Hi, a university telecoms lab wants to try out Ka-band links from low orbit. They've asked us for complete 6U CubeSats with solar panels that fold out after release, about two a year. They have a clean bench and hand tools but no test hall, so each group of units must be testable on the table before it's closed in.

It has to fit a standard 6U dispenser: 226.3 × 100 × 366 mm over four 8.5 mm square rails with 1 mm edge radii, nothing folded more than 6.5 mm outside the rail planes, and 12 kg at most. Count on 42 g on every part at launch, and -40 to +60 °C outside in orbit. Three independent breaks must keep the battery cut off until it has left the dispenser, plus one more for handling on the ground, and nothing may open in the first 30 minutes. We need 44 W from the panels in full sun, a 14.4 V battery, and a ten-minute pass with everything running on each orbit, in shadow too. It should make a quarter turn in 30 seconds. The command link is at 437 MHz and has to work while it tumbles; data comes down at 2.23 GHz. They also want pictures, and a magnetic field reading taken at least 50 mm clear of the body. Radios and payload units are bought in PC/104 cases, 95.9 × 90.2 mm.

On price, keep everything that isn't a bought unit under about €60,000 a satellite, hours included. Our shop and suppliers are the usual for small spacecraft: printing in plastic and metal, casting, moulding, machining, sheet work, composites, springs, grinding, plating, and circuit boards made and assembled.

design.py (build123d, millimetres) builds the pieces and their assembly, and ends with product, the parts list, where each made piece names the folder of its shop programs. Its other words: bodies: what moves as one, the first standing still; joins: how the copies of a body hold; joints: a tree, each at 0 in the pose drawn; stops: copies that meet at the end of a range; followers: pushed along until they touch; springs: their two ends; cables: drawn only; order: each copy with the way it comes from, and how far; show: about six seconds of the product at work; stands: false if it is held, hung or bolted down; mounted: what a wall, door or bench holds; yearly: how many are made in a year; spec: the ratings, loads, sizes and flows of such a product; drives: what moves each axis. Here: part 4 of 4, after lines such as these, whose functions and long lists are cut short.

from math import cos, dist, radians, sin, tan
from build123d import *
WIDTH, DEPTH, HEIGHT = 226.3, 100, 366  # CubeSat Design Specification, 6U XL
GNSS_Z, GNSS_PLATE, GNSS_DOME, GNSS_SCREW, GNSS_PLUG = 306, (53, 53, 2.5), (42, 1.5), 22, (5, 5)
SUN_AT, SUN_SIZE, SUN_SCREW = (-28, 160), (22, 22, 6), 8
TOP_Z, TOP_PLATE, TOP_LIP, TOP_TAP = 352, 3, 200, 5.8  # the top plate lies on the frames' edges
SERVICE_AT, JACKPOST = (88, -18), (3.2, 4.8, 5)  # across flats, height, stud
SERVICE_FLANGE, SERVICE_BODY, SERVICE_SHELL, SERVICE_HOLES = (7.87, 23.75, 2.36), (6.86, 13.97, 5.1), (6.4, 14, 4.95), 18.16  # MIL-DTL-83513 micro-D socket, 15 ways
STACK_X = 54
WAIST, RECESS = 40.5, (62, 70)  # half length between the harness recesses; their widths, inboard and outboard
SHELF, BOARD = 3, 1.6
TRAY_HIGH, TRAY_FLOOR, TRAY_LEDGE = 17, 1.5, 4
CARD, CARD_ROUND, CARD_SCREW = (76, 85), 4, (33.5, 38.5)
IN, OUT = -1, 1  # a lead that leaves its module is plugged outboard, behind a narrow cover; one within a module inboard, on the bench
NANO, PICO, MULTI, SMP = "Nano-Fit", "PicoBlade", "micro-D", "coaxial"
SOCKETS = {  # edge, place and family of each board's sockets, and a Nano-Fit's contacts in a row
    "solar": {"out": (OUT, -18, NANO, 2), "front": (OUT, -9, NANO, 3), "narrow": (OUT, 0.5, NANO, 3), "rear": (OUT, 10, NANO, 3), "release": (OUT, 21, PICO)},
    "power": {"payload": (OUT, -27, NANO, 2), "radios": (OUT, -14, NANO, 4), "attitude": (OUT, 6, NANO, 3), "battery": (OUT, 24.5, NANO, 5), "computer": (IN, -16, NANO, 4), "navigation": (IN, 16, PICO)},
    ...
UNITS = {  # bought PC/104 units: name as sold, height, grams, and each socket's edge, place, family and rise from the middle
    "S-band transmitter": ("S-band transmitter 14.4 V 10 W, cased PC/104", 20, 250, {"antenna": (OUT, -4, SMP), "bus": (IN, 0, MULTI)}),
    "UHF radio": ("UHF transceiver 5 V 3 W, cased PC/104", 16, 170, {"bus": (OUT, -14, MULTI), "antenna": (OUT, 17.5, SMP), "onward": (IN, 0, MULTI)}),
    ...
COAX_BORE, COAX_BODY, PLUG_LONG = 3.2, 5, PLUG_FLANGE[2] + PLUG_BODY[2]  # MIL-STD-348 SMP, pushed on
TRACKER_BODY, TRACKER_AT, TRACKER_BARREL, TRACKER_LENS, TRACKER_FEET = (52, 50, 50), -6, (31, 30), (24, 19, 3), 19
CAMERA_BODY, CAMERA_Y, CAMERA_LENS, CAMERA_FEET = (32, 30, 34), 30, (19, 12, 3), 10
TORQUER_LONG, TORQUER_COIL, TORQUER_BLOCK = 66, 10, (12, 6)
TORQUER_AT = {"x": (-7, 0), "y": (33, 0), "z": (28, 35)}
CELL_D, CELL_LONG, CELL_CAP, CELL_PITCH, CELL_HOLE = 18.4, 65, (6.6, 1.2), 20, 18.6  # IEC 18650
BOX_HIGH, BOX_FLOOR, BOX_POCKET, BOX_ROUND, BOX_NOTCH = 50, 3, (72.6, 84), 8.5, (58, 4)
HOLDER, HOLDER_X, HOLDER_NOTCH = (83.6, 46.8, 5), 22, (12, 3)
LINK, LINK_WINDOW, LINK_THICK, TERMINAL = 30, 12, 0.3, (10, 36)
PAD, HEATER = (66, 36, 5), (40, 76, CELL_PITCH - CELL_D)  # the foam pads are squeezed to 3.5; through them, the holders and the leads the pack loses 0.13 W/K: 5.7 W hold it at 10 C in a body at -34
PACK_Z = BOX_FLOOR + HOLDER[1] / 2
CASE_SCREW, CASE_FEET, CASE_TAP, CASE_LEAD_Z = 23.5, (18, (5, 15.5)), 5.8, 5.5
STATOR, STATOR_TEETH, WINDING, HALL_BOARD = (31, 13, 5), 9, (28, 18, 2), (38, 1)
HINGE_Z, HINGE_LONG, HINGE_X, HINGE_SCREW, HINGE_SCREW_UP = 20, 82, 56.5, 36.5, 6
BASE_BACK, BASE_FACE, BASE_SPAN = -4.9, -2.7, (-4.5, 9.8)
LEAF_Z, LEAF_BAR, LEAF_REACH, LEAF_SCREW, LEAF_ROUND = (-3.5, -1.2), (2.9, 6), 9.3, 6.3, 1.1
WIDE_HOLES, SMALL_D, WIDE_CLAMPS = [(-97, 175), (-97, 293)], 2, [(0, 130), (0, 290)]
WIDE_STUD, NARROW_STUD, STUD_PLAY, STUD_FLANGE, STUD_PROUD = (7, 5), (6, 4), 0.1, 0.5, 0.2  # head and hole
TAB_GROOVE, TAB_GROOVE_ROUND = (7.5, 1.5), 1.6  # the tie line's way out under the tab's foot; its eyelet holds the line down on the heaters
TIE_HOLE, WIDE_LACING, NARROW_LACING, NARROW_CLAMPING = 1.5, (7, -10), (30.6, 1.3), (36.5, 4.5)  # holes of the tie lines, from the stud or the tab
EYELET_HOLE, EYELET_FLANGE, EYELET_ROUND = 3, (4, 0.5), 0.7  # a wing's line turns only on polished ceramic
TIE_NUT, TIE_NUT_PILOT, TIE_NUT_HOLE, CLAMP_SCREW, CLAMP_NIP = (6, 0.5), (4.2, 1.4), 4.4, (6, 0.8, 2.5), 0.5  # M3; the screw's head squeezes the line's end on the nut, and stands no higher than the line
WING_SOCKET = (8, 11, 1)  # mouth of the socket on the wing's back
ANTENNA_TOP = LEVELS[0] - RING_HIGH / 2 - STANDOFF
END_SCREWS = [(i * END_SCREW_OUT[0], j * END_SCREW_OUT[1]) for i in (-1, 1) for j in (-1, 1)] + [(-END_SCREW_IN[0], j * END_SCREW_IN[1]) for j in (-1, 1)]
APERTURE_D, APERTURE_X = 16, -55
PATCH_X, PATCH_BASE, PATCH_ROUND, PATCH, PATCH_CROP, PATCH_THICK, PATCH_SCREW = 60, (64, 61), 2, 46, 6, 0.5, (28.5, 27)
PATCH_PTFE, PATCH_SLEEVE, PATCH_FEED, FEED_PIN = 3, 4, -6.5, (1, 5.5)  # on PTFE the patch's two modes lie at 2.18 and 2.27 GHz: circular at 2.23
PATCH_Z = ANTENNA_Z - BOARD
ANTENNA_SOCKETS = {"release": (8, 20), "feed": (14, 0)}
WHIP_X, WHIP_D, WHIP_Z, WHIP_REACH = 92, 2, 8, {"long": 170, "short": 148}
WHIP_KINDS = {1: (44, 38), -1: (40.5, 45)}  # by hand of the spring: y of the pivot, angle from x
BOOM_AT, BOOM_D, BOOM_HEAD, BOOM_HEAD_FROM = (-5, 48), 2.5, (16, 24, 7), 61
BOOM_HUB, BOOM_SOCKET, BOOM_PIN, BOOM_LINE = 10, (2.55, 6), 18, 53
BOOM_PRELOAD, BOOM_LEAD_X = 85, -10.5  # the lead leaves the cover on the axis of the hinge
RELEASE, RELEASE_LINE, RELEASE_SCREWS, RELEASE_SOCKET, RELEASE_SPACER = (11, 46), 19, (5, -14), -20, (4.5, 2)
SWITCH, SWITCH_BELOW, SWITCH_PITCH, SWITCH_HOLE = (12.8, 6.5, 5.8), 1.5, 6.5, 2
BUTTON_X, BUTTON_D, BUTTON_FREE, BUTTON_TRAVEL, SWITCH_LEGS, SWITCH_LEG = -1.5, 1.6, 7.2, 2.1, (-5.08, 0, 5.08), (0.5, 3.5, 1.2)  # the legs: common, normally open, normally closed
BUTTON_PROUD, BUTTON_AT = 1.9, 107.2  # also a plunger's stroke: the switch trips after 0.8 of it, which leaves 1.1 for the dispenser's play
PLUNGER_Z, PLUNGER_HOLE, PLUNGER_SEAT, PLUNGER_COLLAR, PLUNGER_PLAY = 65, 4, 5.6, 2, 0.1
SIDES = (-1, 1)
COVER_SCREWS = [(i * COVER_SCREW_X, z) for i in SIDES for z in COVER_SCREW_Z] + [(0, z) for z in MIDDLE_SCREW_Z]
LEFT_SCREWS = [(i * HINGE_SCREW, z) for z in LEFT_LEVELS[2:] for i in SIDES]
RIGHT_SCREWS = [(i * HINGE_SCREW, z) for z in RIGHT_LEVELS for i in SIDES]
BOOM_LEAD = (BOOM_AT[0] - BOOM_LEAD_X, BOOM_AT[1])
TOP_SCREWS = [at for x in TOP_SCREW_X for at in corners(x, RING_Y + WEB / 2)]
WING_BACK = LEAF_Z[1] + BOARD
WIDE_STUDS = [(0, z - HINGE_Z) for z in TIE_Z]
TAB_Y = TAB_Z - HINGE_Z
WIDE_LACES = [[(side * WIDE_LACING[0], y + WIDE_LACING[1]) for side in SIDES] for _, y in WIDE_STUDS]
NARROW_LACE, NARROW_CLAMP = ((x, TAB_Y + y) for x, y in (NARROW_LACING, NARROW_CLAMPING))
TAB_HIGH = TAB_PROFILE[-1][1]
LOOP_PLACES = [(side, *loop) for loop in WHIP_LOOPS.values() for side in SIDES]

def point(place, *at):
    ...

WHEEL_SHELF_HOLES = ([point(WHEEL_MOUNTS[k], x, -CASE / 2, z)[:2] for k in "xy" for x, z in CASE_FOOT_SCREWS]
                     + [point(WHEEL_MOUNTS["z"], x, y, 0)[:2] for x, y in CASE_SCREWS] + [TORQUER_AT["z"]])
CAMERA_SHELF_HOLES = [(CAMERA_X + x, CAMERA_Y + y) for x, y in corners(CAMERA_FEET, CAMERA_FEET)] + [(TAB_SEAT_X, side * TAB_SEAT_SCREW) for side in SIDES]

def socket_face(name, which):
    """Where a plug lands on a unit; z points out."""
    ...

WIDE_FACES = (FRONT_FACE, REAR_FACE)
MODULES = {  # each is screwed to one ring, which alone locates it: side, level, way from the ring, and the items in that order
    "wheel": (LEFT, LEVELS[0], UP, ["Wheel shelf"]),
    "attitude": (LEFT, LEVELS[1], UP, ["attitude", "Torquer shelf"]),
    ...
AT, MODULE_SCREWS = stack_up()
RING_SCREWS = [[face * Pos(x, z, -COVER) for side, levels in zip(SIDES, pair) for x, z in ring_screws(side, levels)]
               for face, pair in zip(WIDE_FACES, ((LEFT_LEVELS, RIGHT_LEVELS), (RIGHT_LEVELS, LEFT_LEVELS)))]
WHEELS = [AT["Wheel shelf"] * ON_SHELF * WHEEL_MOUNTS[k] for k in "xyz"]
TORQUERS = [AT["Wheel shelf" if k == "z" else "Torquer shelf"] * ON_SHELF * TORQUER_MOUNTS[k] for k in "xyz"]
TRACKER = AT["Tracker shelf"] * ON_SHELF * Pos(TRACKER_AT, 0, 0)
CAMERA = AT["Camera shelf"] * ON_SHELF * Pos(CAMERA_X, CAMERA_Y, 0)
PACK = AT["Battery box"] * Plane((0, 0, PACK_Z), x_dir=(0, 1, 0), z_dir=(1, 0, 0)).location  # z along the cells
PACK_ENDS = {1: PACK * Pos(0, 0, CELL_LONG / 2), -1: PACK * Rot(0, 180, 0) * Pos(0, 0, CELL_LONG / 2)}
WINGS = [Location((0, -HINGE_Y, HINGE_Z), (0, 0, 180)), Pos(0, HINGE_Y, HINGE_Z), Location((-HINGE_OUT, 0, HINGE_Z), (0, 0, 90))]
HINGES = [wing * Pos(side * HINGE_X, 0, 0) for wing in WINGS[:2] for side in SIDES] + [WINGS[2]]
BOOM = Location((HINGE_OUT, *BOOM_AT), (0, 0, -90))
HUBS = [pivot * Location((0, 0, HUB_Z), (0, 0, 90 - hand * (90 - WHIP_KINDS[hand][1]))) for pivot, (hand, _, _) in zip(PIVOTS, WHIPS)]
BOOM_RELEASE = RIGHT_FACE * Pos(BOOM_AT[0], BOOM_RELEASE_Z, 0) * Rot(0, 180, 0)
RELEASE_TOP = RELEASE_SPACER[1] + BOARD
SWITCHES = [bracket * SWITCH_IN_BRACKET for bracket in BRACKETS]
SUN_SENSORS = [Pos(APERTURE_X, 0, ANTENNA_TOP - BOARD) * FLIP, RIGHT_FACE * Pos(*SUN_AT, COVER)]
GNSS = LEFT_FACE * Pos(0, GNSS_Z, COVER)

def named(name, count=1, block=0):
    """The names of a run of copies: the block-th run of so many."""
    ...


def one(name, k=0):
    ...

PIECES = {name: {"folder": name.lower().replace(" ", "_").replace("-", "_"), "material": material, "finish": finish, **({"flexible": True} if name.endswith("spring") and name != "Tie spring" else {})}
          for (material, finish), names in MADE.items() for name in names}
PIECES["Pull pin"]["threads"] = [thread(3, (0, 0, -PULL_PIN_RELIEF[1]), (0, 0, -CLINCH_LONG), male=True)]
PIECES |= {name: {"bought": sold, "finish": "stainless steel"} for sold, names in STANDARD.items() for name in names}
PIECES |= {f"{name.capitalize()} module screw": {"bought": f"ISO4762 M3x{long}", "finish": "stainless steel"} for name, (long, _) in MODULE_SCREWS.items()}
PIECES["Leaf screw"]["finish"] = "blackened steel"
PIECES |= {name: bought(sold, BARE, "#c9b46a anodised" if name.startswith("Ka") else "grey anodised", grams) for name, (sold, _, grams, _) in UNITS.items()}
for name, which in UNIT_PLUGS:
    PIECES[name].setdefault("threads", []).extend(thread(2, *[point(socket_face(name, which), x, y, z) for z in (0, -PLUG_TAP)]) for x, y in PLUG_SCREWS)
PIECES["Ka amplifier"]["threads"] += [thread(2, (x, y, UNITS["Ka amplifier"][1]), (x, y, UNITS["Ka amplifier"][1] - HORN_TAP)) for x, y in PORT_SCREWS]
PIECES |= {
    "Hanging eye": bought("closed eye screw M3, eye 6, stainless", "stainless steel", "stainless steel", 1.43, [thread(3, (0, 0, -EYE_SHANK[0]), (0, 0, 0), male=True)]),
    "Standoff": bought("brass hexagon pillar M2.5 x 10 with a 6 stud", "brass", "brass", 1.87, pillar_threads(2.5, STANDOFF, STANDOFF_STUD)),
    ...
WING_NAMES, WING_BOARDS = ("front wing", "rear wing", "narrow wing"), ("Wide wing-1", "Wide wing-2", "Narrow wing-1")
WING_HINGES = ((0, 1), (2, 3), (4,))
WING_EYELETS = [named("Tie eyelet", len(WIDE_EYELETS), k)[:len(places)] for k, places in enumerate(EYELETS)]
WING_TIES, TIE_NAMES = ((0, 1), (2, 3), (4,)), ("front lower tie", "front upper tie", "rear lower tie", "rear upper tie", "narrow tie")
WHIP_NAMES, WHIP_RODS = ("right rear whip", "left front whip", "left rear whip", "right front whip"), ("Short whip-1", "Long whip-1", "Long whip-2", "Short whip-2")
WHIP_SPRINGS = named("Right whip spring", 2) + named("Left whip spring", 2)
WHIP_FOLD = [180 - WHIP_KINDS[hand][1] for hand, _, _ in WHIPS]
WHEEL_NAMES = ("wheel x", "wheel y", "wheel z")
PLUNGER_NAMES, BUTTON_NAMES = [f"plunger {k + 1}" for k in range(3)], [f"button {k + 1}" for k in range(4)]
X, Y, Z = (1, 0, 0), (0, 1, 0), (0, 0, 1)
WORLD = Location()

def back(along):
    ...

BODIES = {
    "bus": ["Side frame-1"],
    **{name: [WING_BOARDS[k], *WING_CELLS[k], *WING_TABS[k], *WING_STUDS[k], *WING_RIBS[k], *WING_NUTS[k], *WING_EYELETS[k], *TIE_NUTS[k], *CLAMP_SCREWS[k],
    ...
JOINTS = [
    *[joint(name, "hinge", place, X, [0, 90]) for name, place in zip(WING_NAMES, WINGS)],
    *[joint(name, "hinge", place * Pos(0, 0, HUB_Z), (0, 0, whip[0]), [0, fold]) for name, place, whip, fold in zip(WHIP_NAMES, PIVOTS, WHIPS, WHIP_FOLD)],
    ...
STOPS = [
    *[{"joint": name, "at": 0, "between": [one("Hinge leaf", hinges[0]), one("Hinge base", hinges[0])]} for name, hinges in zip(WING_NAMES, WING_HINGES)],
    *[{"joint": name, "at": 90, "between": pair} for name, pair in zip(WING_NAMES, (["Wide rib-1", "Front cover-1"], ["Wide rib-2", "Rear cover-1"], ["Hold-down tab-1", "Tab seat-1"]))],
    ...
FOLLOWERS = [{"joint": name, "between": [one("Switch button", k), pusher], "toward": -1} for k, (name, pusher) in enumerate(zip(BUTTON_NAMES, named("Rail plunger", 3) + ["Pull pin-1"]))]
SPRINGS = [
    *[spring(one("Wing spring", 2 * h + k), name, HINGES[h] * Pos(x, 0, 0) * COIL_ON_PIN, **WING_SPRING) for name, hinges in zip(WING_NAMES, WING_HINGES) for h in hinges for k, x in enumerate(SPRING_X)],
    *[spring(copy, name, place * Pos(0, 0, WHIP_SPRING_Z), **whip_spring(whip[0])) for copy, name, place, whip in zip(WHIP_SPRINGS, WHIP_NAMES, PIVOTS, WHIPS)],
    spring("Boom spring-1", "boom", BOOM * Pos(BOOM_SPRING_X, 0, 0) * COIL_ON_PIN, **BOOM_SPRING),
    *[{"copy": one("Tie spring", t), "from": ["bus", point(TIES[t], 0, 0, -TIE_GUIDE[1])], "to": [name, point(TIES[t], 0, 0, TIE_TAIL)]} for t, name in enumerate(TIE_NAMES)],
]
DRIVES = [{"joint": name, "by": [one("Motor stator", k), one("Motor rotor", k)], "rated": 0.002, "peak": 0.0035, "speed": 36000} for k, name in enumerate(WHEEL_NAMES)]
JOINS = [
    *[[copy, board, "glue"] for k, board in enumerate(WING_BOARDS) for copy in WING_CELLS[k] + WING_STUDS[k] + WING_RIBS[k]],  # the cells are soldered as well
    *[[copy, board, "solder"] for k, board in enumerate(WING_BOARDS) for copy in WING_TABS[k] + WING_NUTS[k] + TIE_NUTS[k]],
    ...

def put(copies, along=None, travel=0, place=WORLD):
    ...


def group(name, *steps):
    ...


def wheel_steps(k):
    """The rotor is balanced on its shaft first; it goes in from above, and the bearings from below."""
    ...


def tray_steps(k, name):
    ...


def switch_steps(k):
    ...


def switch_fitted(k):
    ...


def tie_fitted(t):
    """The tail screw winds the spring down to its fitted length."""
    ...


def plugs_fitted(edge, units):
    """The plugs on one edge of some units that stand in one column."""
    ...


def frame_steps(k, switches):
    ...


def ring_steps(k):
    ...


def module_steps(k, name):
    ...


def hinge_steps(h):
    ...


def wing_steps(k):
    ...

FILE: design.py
def wing_fitted(k):
    """The hinges go on first, while a driver reaches their screws; the wing is laid on their leaves and screwed from below."""
    hinges = WING_HINGES[k]
    return [*[put(copies, Y, 15, WINGS[k]) for h in hinges for copies in (f"@hinge {h + 1}", named("Hinge screw", 2, h))],
            put(f"@{WING_NAMES[k]}", Y, 15, WINGS[k]), put([screw for h in hinges for screw in named("Leaf screw", 3, h)], back(Z), 10)]


ORDER = [
    *[step for k in range(3) for step in wheel_steps(k)],
    group("Wheel shelf", put("Wheel shelf-1"), *[put(f"@{name}", Z, 10) for name in WHEEL_NAMES], put("Torque rod-3", Z, 70), put(named("Shelf screw", len(WHEEL_SHELF_HOLES)), back(Z), 10)),
    group("Torquer shelf", put("Torquer shelf-1"), put(named("Torque rod", 2), Z, 15), put(named("Torquer screw", 4), back(Z), 10)),
    group("Tracker shelf", put("Tracker shelf-1"), put(["Star tracker-1", "Tracker lens mount-1", "Tracker lens-1"], Z, 10), put(named("Tracker screw", 4), back(Z), 10)),
    group("seat", put("Tab seat-1"), *tie_fitted(*WING_TIES[2])), group("tab", put("Hold-down tab-1"), put(WING_EYELETS[2][1], back(Z), 5)),
    group("Camera shelf", put("Camera shelf-1"), put("@seat", Z, 10), put(["Camera-1", "Camera lens mount-1", "Camera lens-1"], Z, 10), put(named("Camera screw", len(CAMERA_SHELF_HOLES)), back(Z), 10)),
    group("pack", put("Cell holder-1"), put(named("Battery cell", 8), Z, 70, PACK), put("Battery heater-1", Z, 70, PACK), put("Cell holder-2", Z, 15, PACK),
          put(["Cell link-1", "Cell link-3"], Z, 5, PACK), put(["Cell link-2", *named("Cell terminal", 2)], back(Z), 5, PACK), put("Cell pad-1", back(Z), 5, PACK), put("Cell pad-2", Z, 5, PACK)),
    group("Battery box", put("Battery box-1"), put("@pack", Z, BOX_HIGH)),
    *[tray_steps(k, name) for k, name in enumerate(SOCKETS)],
    *[module_steps(k, name) for k, name in enumerate(MODULES)],
    group("last ring", *ring_steps(len(MODULES))),
    *[switch_steps(k) for k in range(4)],
    frame_steps(0, [0]), frame_steps(1, [1, 2]),
    group("top", put("Top plate-1"), put("Pull pin nut-1", back(Z), 10), *switch_fitted(3), put("Pull pin-1", Z, 10), put("Service socket-1", Z, 10), put(named("Jackpost", 2), Z, 10)),
    *[group(name, put(one("Whip hub", k)), put([WHIP_RODS[k], one("Whip contact", k)], X, 10, HUBS[k])) for k, name in enumerate(WHIP_NAMES)],
    group("patch", put("Patch board-1"), *[put(copies, back(Z), 8) for copies in ("Patch base-1", "Patch-1", "Feed pin-1")]),
    group("antennas", put("Antenna board-1"), put(WHIP_SPRINGS, back(Z), 10), *[put(f"@{name}", back(Z), 10) for name in WHIP_NAMES], put(named("Whip post", 4), back(Z), 10), put(named("Post screw", 4), Z, 10),
          put("End sun sensor-1", back(Z), 10), put(named("Sensor screw", 2), Z, 10), put("Antenna frame-1", back(Z), 15), put("@patch", back(Z), 8), put(named("Patch sleeve", 4), back(Z), 8), put(named("Patch screw", 4), back(Z), 10)),
    group("left cover", put("Left cover-1"), put(["Navigation antenna-1", "Navigation radome-1"], back(X), 10), put(named("Antenna screw", 4), X, 10)),
    group("boom arm", put("Boom hub-1"), put("Boom rod-1", X, 10), put("Magnetometer-1", X, 10)),
    group("boom", put("Boom base-1"), put("@boom arm", X, 15), put(named("Thrust washer", 2, 2 * len(HINGES)), back(Z), 15), put("Boom spring-1", Z, 15), put("Boom pin-1", back(X), BOOM_PIN + 2, BOOM)),
    group("right cover", put("Right cover-1"), put("Lead bush-4", back(X), 5), put("@boom", X, 10), *[put(copies, back(X), 12) for copies in (named("Release spacer", 2), "Release board-1", named("Boom screw", 2))],
          put("Side sun sensor-1", X, 10), put(named("Sensor screw", 2, 1), back(X), 10)),
    *[hinge_steps(h) for h in range(len(HINGES))], *[wing_steps(k) for k in range(3)],

    put("@frame 2"), *[put(f"@{name} module", back(Y), DEPTH) for name in MODULES], {"put": ["@last ring"], "path": [[0, -3, 0], [0, 0, 35]]},
    put(named("Ring screw", len(RING_SCREWS[1]), 1), Y, 10),
    put("@frame 1", back(Y), 45), put(named("Ring screw", len(RING_SCREWS[0])), back(Y), 10),
    *[step for _, _, _, items in MODULES.values() for step in plugs_fitted(OUT, items)],
    put("@top", Z, 40), put(named("Top screw", len(TOP_SCREWS)), Z, 10),
    put(named("Standoff", len(END_SCREWS)), back(Z), 30), put("@antennas", back(Z), 30), put("End plate-1", back(Z), 10), put(named("End screw", len(END_SCREWS)), back(Z), 20),
    *[put(copies, Z, 10, face) for k, face in enumerate(WIDE_FACES) for copies in (("Front cover-1", "Rear cover-1")[k], named("Cover screw", len(COVER_SCREWS), k), named("Tie screw", 2, k), one("Clear plate", k))],
    put("@left cover", back(X), 15), put(named("Brass washer", len(LEFT_SCREWS)), back(X), 10), put(named("Collar screw", len(LEFT_SCREWS)), back(X), 10), put("Tie screw-5", back(X), 35),
    put("@right cover", X, 15), put(named("Side screw", len(RIGHT_SCREWS)), X, 10),
    *[step for k in range(3) for step in wing_fitted(k)],
    put(named("Hanging eye", 2), Z, 10),
]

# ---------------------------------------------------------------- harness
# Rails
#   solar    rows of four cells, 9.6 V 0.5 A each, behind blocking diodes: four on a wide wing; a four and a three on the narrow wing. One lead a wing to the solar board,
#            whose four step-up converters hold each at its peak-power voltage and give all its power, 3 A at most, to the pack at any voltage up to 16.4, ahead of the inhibits
#   battery  eight cells, 14.4 V 6.4 Ah, behind a 10 A fuse and the cell monitor, which a timer wakes after any reset; 7.1 A at 12 V with every load on, over four contacts each way
#   outlets  each behind an electronic switch on the power board that limits, measures and retries; its controller reads the cells, and sheds loads or obeys the CAN bus
#            battery voltage: payload 3.1 A (limit 4.5) and S-band 0.85 A (1.5), both off until asked for and under 12.6 V; attitude board 1.75 A (2.5), which makes its own 5 V
#            5 V: computer 1.2 A (1.8), UHF radio and navigation receiver 0.8 A (1.2); 3.3 V is made on each board; each lead also carries the CAN pair
#   payload  12 V 2.4 A of the supply's 3.3: one lead to amplifier and converter, one to payload computer, modem and camera
#   service  the socket on top takes a charger (16.8 V 1.5 A, fused, behind a diode) and gives the pack's voltage, the CAN bus and the computer's programming lines
# Drives and sensors
#   wheel motors x, y, z   battery voltage, 0.5 A peak; one three-phase driver with a current limit each on the attitude board; a phase lead and a Hall lead each; braking feeds the battery
#   torque rods x, y, z    5 V 0.15 A; one H bridge each on the attitude board; a pair each
#   end sun sensor         3.3 V, the attitude board's "sun" socket; side sun sensor and magnetometer, 3.3 V, the computer's "cover" socket; star tracker, 5 V, its "tracker" socket
#   release heaters        5 V 0.75 A (0.4 A for narrow wing and boom), one at a time, each on a pair of its own that is dead until the computer board arms its plus (limit 1 A) and closes its return;
#                          the wings' pairs pass through the solar board into the wing leads; the whips' two pairs share a keyed four-way plug at each end:
#                          the outer whips (right rear, left front) are burnt free first, and the inner ones (left rear, right front) 10 s after that burn has ended
#   battery heater         14.4 V 0.55 A from the switched side, behind a 1.5 A fuse, through its own thermostat; its lead and the three cell taps go to the "sense" socket
#   Ka band                a coaxial line each way from modem to converter, a semi-rigid line each way on to the amplifier, and a waveguide port under each horn
# Stop circuit: each rail switch and the pull pin's switch works a transistor of its own over wires of its own. The four lie in series between pack and loads, one of them in the return.
# The wires are on the normally closed contacts: a switch that the dispenser or the pull pin presses is open, and its transistor off.
# The antenna module's and the covers' leads are plugged on them on the bench, and laid into the open channel behind a narrow cover.
BENCH, LANE, NEAR, FAR = 2, 106.9, 104.7, 108.8  # x of the lanes: between the modules, and three behind a narrow cover
UNDER, LOW_WAY, HIGH_WAY, TOP_WAY = (14.4, 16.5, 19, 21), (110.8, 113.6), 244.5, (281, 326)  # z of the ways across

PLUG, MOUTH, CRIMP = 4.2, {PICO: 1.8, NANO: 4}, {PICO: 0.5, NANO: 6}  # height of an upright socket; of a lying socket's middle; its wires' ends from the board's edge
MAIN, POWER, BUS, CELL_WIRE = ((d, "red plastic") for d in (4, 2.8, 2.2, 1.8))
SIGNAL, PAIR, THIN = (1.6, "white plastic"), (1.2, "blue plastic"), (0.8, "yellow plastic")
COAX, SEMI_RIGID, FLAT = (1.13, "#b98a5a plastic"), (2.2, "tin"), (0.8, "black plastic")
MOTOR_LEADS, TWIN_GAP = ((1.2, "orange plastic"), (1.2, "white plastic")), 0.1  # three phases; five wires for the Hall sensors
TIE_LINE, WING_LINE, HEATER_HIGH = (0.4, "white cord"), (0.8, "white cord"), 0.6  # braided low-creep polyethylene, 200 N and 900 N, melts at 145 C
BEND = 3.1  # diameters


def cable(kind, *stations, bend=BEND):
    """A lead through points on the bus, or (body, point), with every corner rounded."""
    bodies, points = zip(*[(s[0], Vector(s[1])) if isinstance(s[0], str) else ("bus", Vector(s)) for s in stations])
    ways = [(b - a).normalized() for a, b in zip(points, points[1:])]
    through = [(bodies[0], points[0], ways[0])]
    for body, corner, before, after in zip(bodies[1:], points[1:], ways, ways[1:]):
        run = bend * kind[0] * tan(radians(before.get_angle(after)) / 2)
        through += [(body, corner - before * run, before), (body, corner + after * run, after)]
    through.append((bodies[-1], points[-1], ways[-1]))
    return {"d": kind[0], "finish": kind[1], "through": [[body, [round(v, 2) for v in at], [round(v, 3) for v in along]] for body, at, along in through]}


def twin(kinds, across, *stations):
    """Two leads side by side on one way; across points from its middle to the first of them at the start."""
    points = [Vector(s) for s in stations]
    ways = [(b - a).normalized() for a, b in zip(points, points[1:])]
    aside = Vector(across) * (kinds[0][0] + TWIN_GAP) / 2
    shifts = [aside]
    for before, after in zip(ways, ways[1:]):
        mitre = (before + after).normalized()
        shifts.append(aside - before * aside.dot(mitre) / before.dot(mitre))
        aside -= mitre * 2 * aside.dot(mitre)
    return [cable(kind, *[tuple(p + shift * side) for p, shift in zip(points, shifts + [aside])]) for kind, side in zip(kinds, (1, -1))]


def socket(owner, which, shift=0):
    if owner in UNITS:
        return point(AT[owner] * socket_face(owner, which), 0, 0, PLUG_LONG)
    edge, y, family, *_ = SOCKETS[owner][which]
    return point(AT[owner], edge * (CARD[0] / 2 - CRIMP[family]), y + shift, TRAY_LEDGE + BOARD + MOUTH[family])


def out_to(x, at):
    """From a socket straight out to the lane at x."""
    return [at, (x, *at[1:])]


def in_from(x, at):
    return out_to(x, at)[::-1]


def link(kind, x, a, b):
    return cable(kind, *out_to(x, a), *in_from(x, b))


def across(kind, right, z, left, rise=0):
    """From a socket behind the right cover, over the modules at z, to one behind the left cover; it may rise on its way."""
    climb = [(0, left[1], z), (-STACK_X, left[1], z + rise)] if rise else []
    return cable(kind, *out_to(LANE, right), (LANE, right[1], z), *climb, (-LANE, left[1], z + rise), *in_from(-LANE, left))


def into(place, at, along, run):
    """The last two points of a lead that ends at a point of a piece, coming from along."""
    return [point(place, *(Vector(at) + Vector(along) * run)), point(place, *at)]


def motor_lead(k, run):
    return into(WHEELS[k], (0, HALL_BOARD[0] / 2, CASE_LEAD_Z), Y, run)


def switch_leg(k, leg, run):
    """Leg 0 is the common one, and leg 1 the normally closed one."""
    common, _, closed = SWITCH_LEGS
    return into(SWITCHES[k], ((common, closed)[leg], -SWITCH_BELOW - SWITCH_LEG[1], SWITCH[2] / 2), back(Y), run)


def wing_lead(k, name, *ways):
    """From the socket on the wing's back down beside the hinge's axis, in under the body's edge, and on to the solar board."""
    x, mouth, up = WING_SOCKET
    wing, beside, end = WINGS[k], BASE_FACE / 2, socket("solar", name)
    inward = [point(wing, x, beside, WING_BACK + up), point(wing, x, beside, UNDER[0] - HINGE_Z), point(wing, x, 2 * BASE_BACK, UNDER[0] - HINGE_Z), point(wing, x, 3 * BASE_BACK, UNDER[1] - HINGE_Z)]
    return cable(FLAT, (WING_NAMES[k], point(wing, x, mouth, WING_BACK + up)), *inward, *[(*at, UNDER[1]) for at in ways], (WAIST + STACK_X - 10, end[1], UNDER[1]), (LANE, end[1], UNDER[1]), *in_from(LANE, end))


def switch_wire(k, leg):
    """Switches 0 and 1 are in the left rails, 2 in the right rear rail, and 3 is the pull pin's."""
    pin = 2 * (3, 0, 2, 1).index(k) + (1 - leg if k == 2 else leg)
    start, end = socket("battery", "switches", PICO_PITCH * (3.5 - pin)), switch_leg(k, leg, 5 + 2 * leg)
    y, (_, end_y, end_z) = start[1], end[0]
    if k == 2:
        aside = end_y + 8  # round the payload supply's lead
        ways = [(-FAR, y, LOW_WAY[1]), (0, y, LOW_WAY[1]), (STACK_X, aside, LOW_WAY[1]), (BUTTON_AT, aside, LOW_WAY[1]), (BUTTON_AT, aside, PLUNGER_Z + 27), (BUTTON_AT, end_y, PLUNGER_Z + 16)]
    elif k == 3:
        ways = [(-FAR, y, TOP_WAY[0] + 2 * leg), (0, y, TOP_WAY[0] + 2 * leg), (0, y, end_z)]
    else:
        ways = [(-FAR, y, end_z)]
    return cable(THIN, *out_to(-FAR, start), *ways, *end)


def cell_tap(start, lane):
    """From a link or the heater up over the cells, through the holders' notches and round into the sense socket."""
    box, over = AT["Battery box"], BOX_HIGH - BOX_NOTCH[1] / 2
    jog = [point(box, HOLDER_X + 8, lane, over)] if abs(start[1]) > HOLDER_NOTCH[0] else []
    return cable(THIN, point(box, *start), point(box, *start[:2], over), *jog, point(box, -WAIST - 4, lane, over), *in_from(WAIST + 4 - STACK_X, socket("battery", "sense", lane)))


def tie_line(place, top, anchor, hole):
    return cable(TIE_LINE, point(place, *anchor, top + OVER_HEATER), point(place, *hole, top + OVER_HEATER), point(place, *hole, top - BOARD - 0.5))


def whip_loop(side, x, inboard, outboard):
    """Over its heaters, down the frame's notch and round its folded whip. The inner loop comes down between the two whips, and still holds the inner one when the outer loop,
    which passes under both, has parted. They are threaded on the bench and knotted from outside, the inner one before the outer whip is folded. Drawn as rigged"""
    over, under, knot = ANTENNA_TOP + OVER_HEATER, WHIP_Z - (WHIP_D + TIE_LINE[0]) / 2, WHIP_KINDS[-1][0]
    bends = [(knot, under), (outboard, under), (outboard, over), (inboard, over), (inboard, under), (knot - TIE_LINE[0], under)]
    return cable(TIE_LINE, *[(x, side * y, z) for y, z in bends])


def wing_tie(k, start, eyelets, clamp):
    """What stays of a tie line on a wing: through each eyelet in turn, over the heaters on the back, and along the face to its clamp screw. It is threaded with the wing open."""
    levels = [LEAF_Z[1] - STUD_FLANGE - EYELET_FLANGE[1] - WING_LINE[0] / 2, ON_HEATER]
    stations = start + [(*at, levels[(j + len(eyelets) + end) % 2]) for j, at in enumerate(eyelets) for end in (0, 1)][1:]
    last, clamp = Vector(stations[-1]), Vector(*clamp, LEAF_Z[1] - TIE_NUT[1] - CLAMP_NIP / 2)
    stations.append(clamp + (last - clamp).normalized() * CLAMP_SCREW[0] / 2)
    return cable(WING_LINE, *[(WING_NAMES[k], point(WINGS[k], *at)) for at in stations], bend=EYELET_ROUND / WING_LINE[0] + 0.5)


OVER_HEATER, PICO_PITCH = HEATER_HIGH + TIE_LINE[0] / 2, 1.25
ON_HEATER, UNDER_TAB = WING_BACK + HEATER_HIGH + WING_LINE[0] / 2, WING_BACK + TAB_GROOVE[1] - EYELET_FLANGE[1] - WING_LINE[0] / 2
TAB_WAY = [(share * NARROW_LACING[0], TAB_Y + share * NARROW_LACING[1], z) for share, z in ((0, WING_BACK + TAB_HIGH), (0, UNDER_TAB), (0.1, UNDER_TAB), (0.3, ON_HEATER), (1, ON_HEATER))]
LINK_TOP, LINK_X = PACK_Z + LINK / 2, CELL_LONG / 2 - THIN[0] / 2
COVER_LEADS = [socket("computer", "cover", shift) for shift in (-3.5, 0, 3.5)]
COILS = [socket("attitude", "torquers", shift) for shift in (-PICO_PITCH, PICO_PITCH)]
COIL_ENDS = [into(TORQUERS[0], (0, TORQUER_COIL / 2, 12), Y, 7), into(TORQUERS[1], (0, TORQUER_COIL / 2, 47), Y, 7)]
SERVICE_ENDS = [into(Pos(*SERVICE_AT, TOP_Z + TOP_PLATE), (0, y, -SERVICE_BODY[2]), back(Z), TOP_Z - TOP_WAY[1]) for y in (-1.5, 3.5)]
RELEASE_PLUG = into(BOOM_RELEASE, (0, RELEASE_SOCKET, RELEASE_TOP + PLUG), Z, 5)
CAMERA_PLUG = point(CAMERA, CAMERA_BODY[0] / 2, UNITS["Payload computer"][3]["camera"][1] - CAMERA_Y, CAMERA_BODY[2] / 2)
TRACKER_PLUG = point(TRACKER, -TRACKER_BODY[0] / 2, 0, TRACKER_BODY[2] / 2)
SUN_LOOP, GNSS_PLUG_END = (100, 178), into(GNSS, (0, 0, -GNSS_PLUG[1]), back(Z), 6)
(SERVICE_Y, WHIPS_Y, UHF_Y, S_BAND_Y, GNSS_Y, SUN_Y, TORQUER_Y, WHEEL_Z_Y) = (socket(*name)[1] for name in (
    ("battery", "service"), ("computer", "whips"), ("UHF radio", "antenna"), ("S-band transmitter", "antenna"), ("Navigation receiver", "antenna"), ("attitude", "sun"), ("attitude", "torquer z"), ("attitude", "wheel z")))
DIGITAL, DIGITAL_Y = (socket("Payload supply", "digital"), socket("Payload computer", "bus")), 28.5  # it steps aside for the battery's lead
OVER_WHEELS = motor_lead(0, 14)[0][2]
CABLES = [
    wing_lead(0, "front", (-WING_SOCKET[0], -33), (20, -33)), wing_lead(1, "rear", (WING_SOCKET[0], 33), (20, 33)), wing_lead(2, "narrow", (STACK_X, WING_SOCKET[0])),
    across(POWER, socket("solar", "out"), LOW_WAY[0], socket("battery", "solar")),
    across(MAIN, socket("power", "battery"), HIGH_WAY, socket("battery", "out"), rise=14),
    across(POWER, socket("power", "attitude"), LOW_WAY[0], socket("attitude", "bus")),
    link(POWER, LANE, socket("power", "radios"), socket("UHF radio", "bus")),
    link(BUS, BENCH, socket("UHF radio", "onward"), socket("S-band transmitter", "bus")),
    link(SIGNAL, BENCH, socket("power", "navigation"), socket("Navigation receiver", "bus")),
    link(BUS, BENCH, socket("power", "computer"), socket("computer", "bus")),
    link(SIGNAL, BENCH, socket("computer", "tracker"), TRACKER_PLUG),
    link(SIGNAL, LANE, socket("computer", "wings"), socket("solar", "release")),

    link(POWER, LANE, socket("power", "payload"), socket("Payload supply", "bus")),
    link(POWER, LANE, socket("Payload supply", "radio"), socket("Ka amplifier", "bus")),
    cable(POWER, *out_to(LANE, DIGITAL[0]), (LANE, DIGITAL[0][1], DIGITAL[0][2] + 15), (LANE, DIGITAL_Y, DIGITAL[0][2] + 30), (LANE, DIGITAL_Y, HIGH_WAY), (-LANE, DIGITAL_Y, HIGH_WAY),
          (-LANE, DIGITAL_Y, DIGITAL[1][2] - 30), (-LANE, DIGITAL[1][1], DIGITAL[1][2] - 15), *in_from(-LANE, DIGITAL[1])),
    link(SIGNAL, -BENCH, socket("Payload computer", "modem"), socket("Modem", "computer")),
    link(SIGNAL, -LANE, socket("Payload computer", "camera"), CAMERA_PLUG),
    *[across(COAX, socket("Ka converter", name), HIGH_WAY, socket("Modem", name)) for name in ("send IF", "receive IF")],
    *[link(kind, BENCH, socket("Ka converter", name), socket("Ka amplifier", name)) for name, kind in (("send", SEMI_RIGID), ("receive", SEMI_RIGID), ("supply", SIGNAL))],

    cable(SIGNAL, *out_to(LANE, socket("computer", "service")), (LANE, *SERVICE_ENDS[0][0][1:]), *SERVICE_ENDS[0]),
    cable(SIGNAL, *out_to(-LANE, socket("battery", "service")), (-LANE, SERVICE_Y, HIGH_WAY), (LANE, SERVICE_Y, HIGH_WAY), (LANE, SERVICE_Y, SERVICE_ENDS[1][0][2]), *SERVICE_ENDS[1]),
    *twin((PAIR, PAIR), Y, *out_to(LANE, socket("computer", "whips")), (LANE, WHIPS_Y, UNDER[3]), (STACK_X, WHIPS_Y, UNDER[3]),
          *into(WORLD, (*ANTENNA_SOCKETS["release"], ANTENNA_TOP + PLUG), Z, UNDER[3] - ANTENNA_TOP - PLUG)),
    cable(COAX, *out_to(NEAR, socket("UHF radio", "antenna")), (NEAR, UHF_Y, UNDER[2]), (*ANTENNA_SOCKETS["feed"], UNDER[2]), (*ANTENNA_SOCKETS["feed"], ANTENNA_TOP + MOUTH[PICO])),
    cable(COAX, *out_to(NEAR, socket("S-band transmitter", "antenna")), (NEAR, S_BAND_Y, UNDER[2]), (PATCH_X, 0, UNDER[2]), (PATCH_X, 0, PATCH_Z + PATCH_PTFE + BOARD + MOUTH[PICO])),
    cable(COAX, *out_to(LANE, socket("Navigation receiver", "antenna")), (LANE, GNSS_Y, HIGH_WAY), (GNSS_PLUG_END[0][0], GNSS_Y, HIGH_WAY), (GNSS_PLUG_END[0][0], GNSS_Y, TOP_WAY[0] - 12), *GNSS_PLUG_END),

    cable(PAIR, *out_to(SUN_LOOP[0], COVER_LEADS[0]), (SUN_LOOP[0], COVER_LEADS[0][1], SUN_LOOP[1]), (SUN_LOOP[0], SUN_AT[0], SUN_LOOP[1]), *in_from(SUN_LOOP[0], point(SUN_SENSORS[1], 0, 0, 0))),
    cable(PAIR, *out_to(NEAR, COVER_LEADS[1]), (NEAR, COVER_LEADS[1][1], LOW_WAY[1]), (RELEASE_PLUG[0][0], BOOM_AT[0], OVER_WHEELS), *RELEASE_PLUG),
    cable(THIN, *out_to(NEAR, COVER_LEADS[2]), (NEAR, COVER_LEADS[2][1], LOW_WAY[1]), (NEAR, BOOM_LEAD[0], OVER_WHEELS), (NEAR, *BOOM_LEAD), point(BOOM, BOOM_LEAD_X, -1, 0),
          *[("boom", point(BOOM, x, y, 0)) for x, y in ((BOOM_LEAD_X, BOOM_HUB / 2), (-BOOM_D / 2 - 0.5, 2 * BOOM_HUB), (-BOOM_D / 2 - 0.5, BOOM_HEAD_FROM))]),

    *[lead for k, name in enumerate(WHEEL_NAMES[:2])
      for lead in twin(MOTOR_LEADS, Y, *out_to(-NEAR, socket("attitude", name)), (-NEAR, socket("attitude", name)[1], OVER_WHEELS), *motor_lead(k, 14))],
    *twin(MOTOR_LEADS, Y, *out_to(-NEAR, socket("attitude", "wheel z")), (-NEAR, WHEEL_Z_Y, OVER_WHEELS), (*motor_lead(2, 16)[0][:2], OVER_WHEELS), *motor_lead(2, 16)),
    *[cable(PAIR, *out_to(-BENCH, start), (-BENCH, start[1], end[0][2]), *end) for start, end in zip(COILS, COIL_ENDS)],
    cable(PAIR, *out_to(-NEAR, socket("attitude", "torquer z")), (-NEAR, TORQUER_Y, LOW_WAY[0] - 4), (-STACK_X - TORQUER_AT["z"][0], TORQUER_Y, LOW_WAY[0] - 4), *into(TORQUERS[2], (0, 0, TORQUER_LONG), Z, 8.8)),
    cable(PAIR, *out_to(-NEAR - 1, socket("attitude", "sun")), (-NEAR - 1, SUN_Y, UNDER[2]), (APERTURE_X, SUN_Y, UNDER[2]), (APERTURE_X, 0, UNDER[2]), (APERTURE_X, 0, ANTENNA_TOP - BOARD)),

    *[link(CELL_WIRE, WAIST + 4 - STACK_X, point(PACK_ENDS[-1], side * (LINK - 4), TERMINAL[1] - LINK / 2 - 0.3, LINK_THICK), socket("battery", pole)) for side, pole in zip(SIDES, ("plus", "minus"))],
    cell_tap((LINK_X, -CELL_PITCH, LINK_TOP), -3), cell_tap((-LINK_X, -1, LINK_TOP), -1), cell_tap((0, 0, PACK_Z + HEATER[2] / 2), 1), cell_tap((LINK_X, CELL_PITCH, LINK_TOP), 3),
    *[switch_wire(k, leg) for k in range(4) for leg in (0, 1)],

    *[wing_tie(k, [(*stud, WING_BACK + STUD_PROUD)], [stud, *laces], clamp) for k in (0, 1) for stud, laces, clamp in zip(WIDE_STUDS, WIDE_LACES, WIDE_CLAMPS)],
    wing_tie(2, TAB_WAY, [NARROW_LACE], NARROW_CLAMP),
    tie_line(BOOM_RELEASE, RELEASE_TOP, (0, RELEASE_SCREWS[0] + 2.1), (0, RELEASE_LINE)),
    *[whip_loop(*place) for place in LOOP_PLACES],
]

FOLDED = [dict(zip(WHIP_NAMES[2:], WHIP_FOLD[2:]), boom=90), dict(zip(WHIP_NAMES[:2], WHIP_FOLD[:2]), **{name: 90 for name in WING_NAMES})]

product = {
    "name": "6U communications CubeSat with deployable solar wings",
    "yearly": 2,
    "pieces": PIECES, "bodies": BODIES, "joins": JOINS, "joints": JOINTS, "stops": STOPS, "followers": FOLLOWERS, "springs": SPRINGS, "drives": DRIVES, "cables": CABLES, "order": ORDER,
    "show": [
        {"move": FOLDED[0], "seconds": 0.5},
        {"move": FOLDED[1], "seconds": 1},
        {"move": {name: 1 for name in TIE_NAMES} | {name: BUTTON_PROUD for name in PLUNGER_NAMES}, "seconds": 0.3},
        {"move": {name: 0 for name in PLUNGER_NAMES}, "seconds": 0.4},
        {"move": {name: 0 for name in WHIP_NAMES[:2]}, "seconds": 0.6},
        {"move": {name: 0 for name in (*FOLDED[0], *TIE_NAMES)}, "seconds": 0.7},
        {"move": {name: 0 for name in WING_NAMES}, "seconds": 1.6},
        {"move": dict(zip(WHEEL_NAMES, (1440, -1080, 1800))), "seconds": 1.4, "steady": True},
    ],
    "stands": False, "mounted": named("Hanging eye", 2),
    "spec": {"grams": 9000, "volts": 14.4, "watts": 44, "hot": {"Battery heater-1": 25},
             "loads": [{"joint": name, "newton_metres": blow} for name, blow in zip(WING_NAMES, (2.8, 2.8, 1.4))]},  # each wing as it meets its stop
}
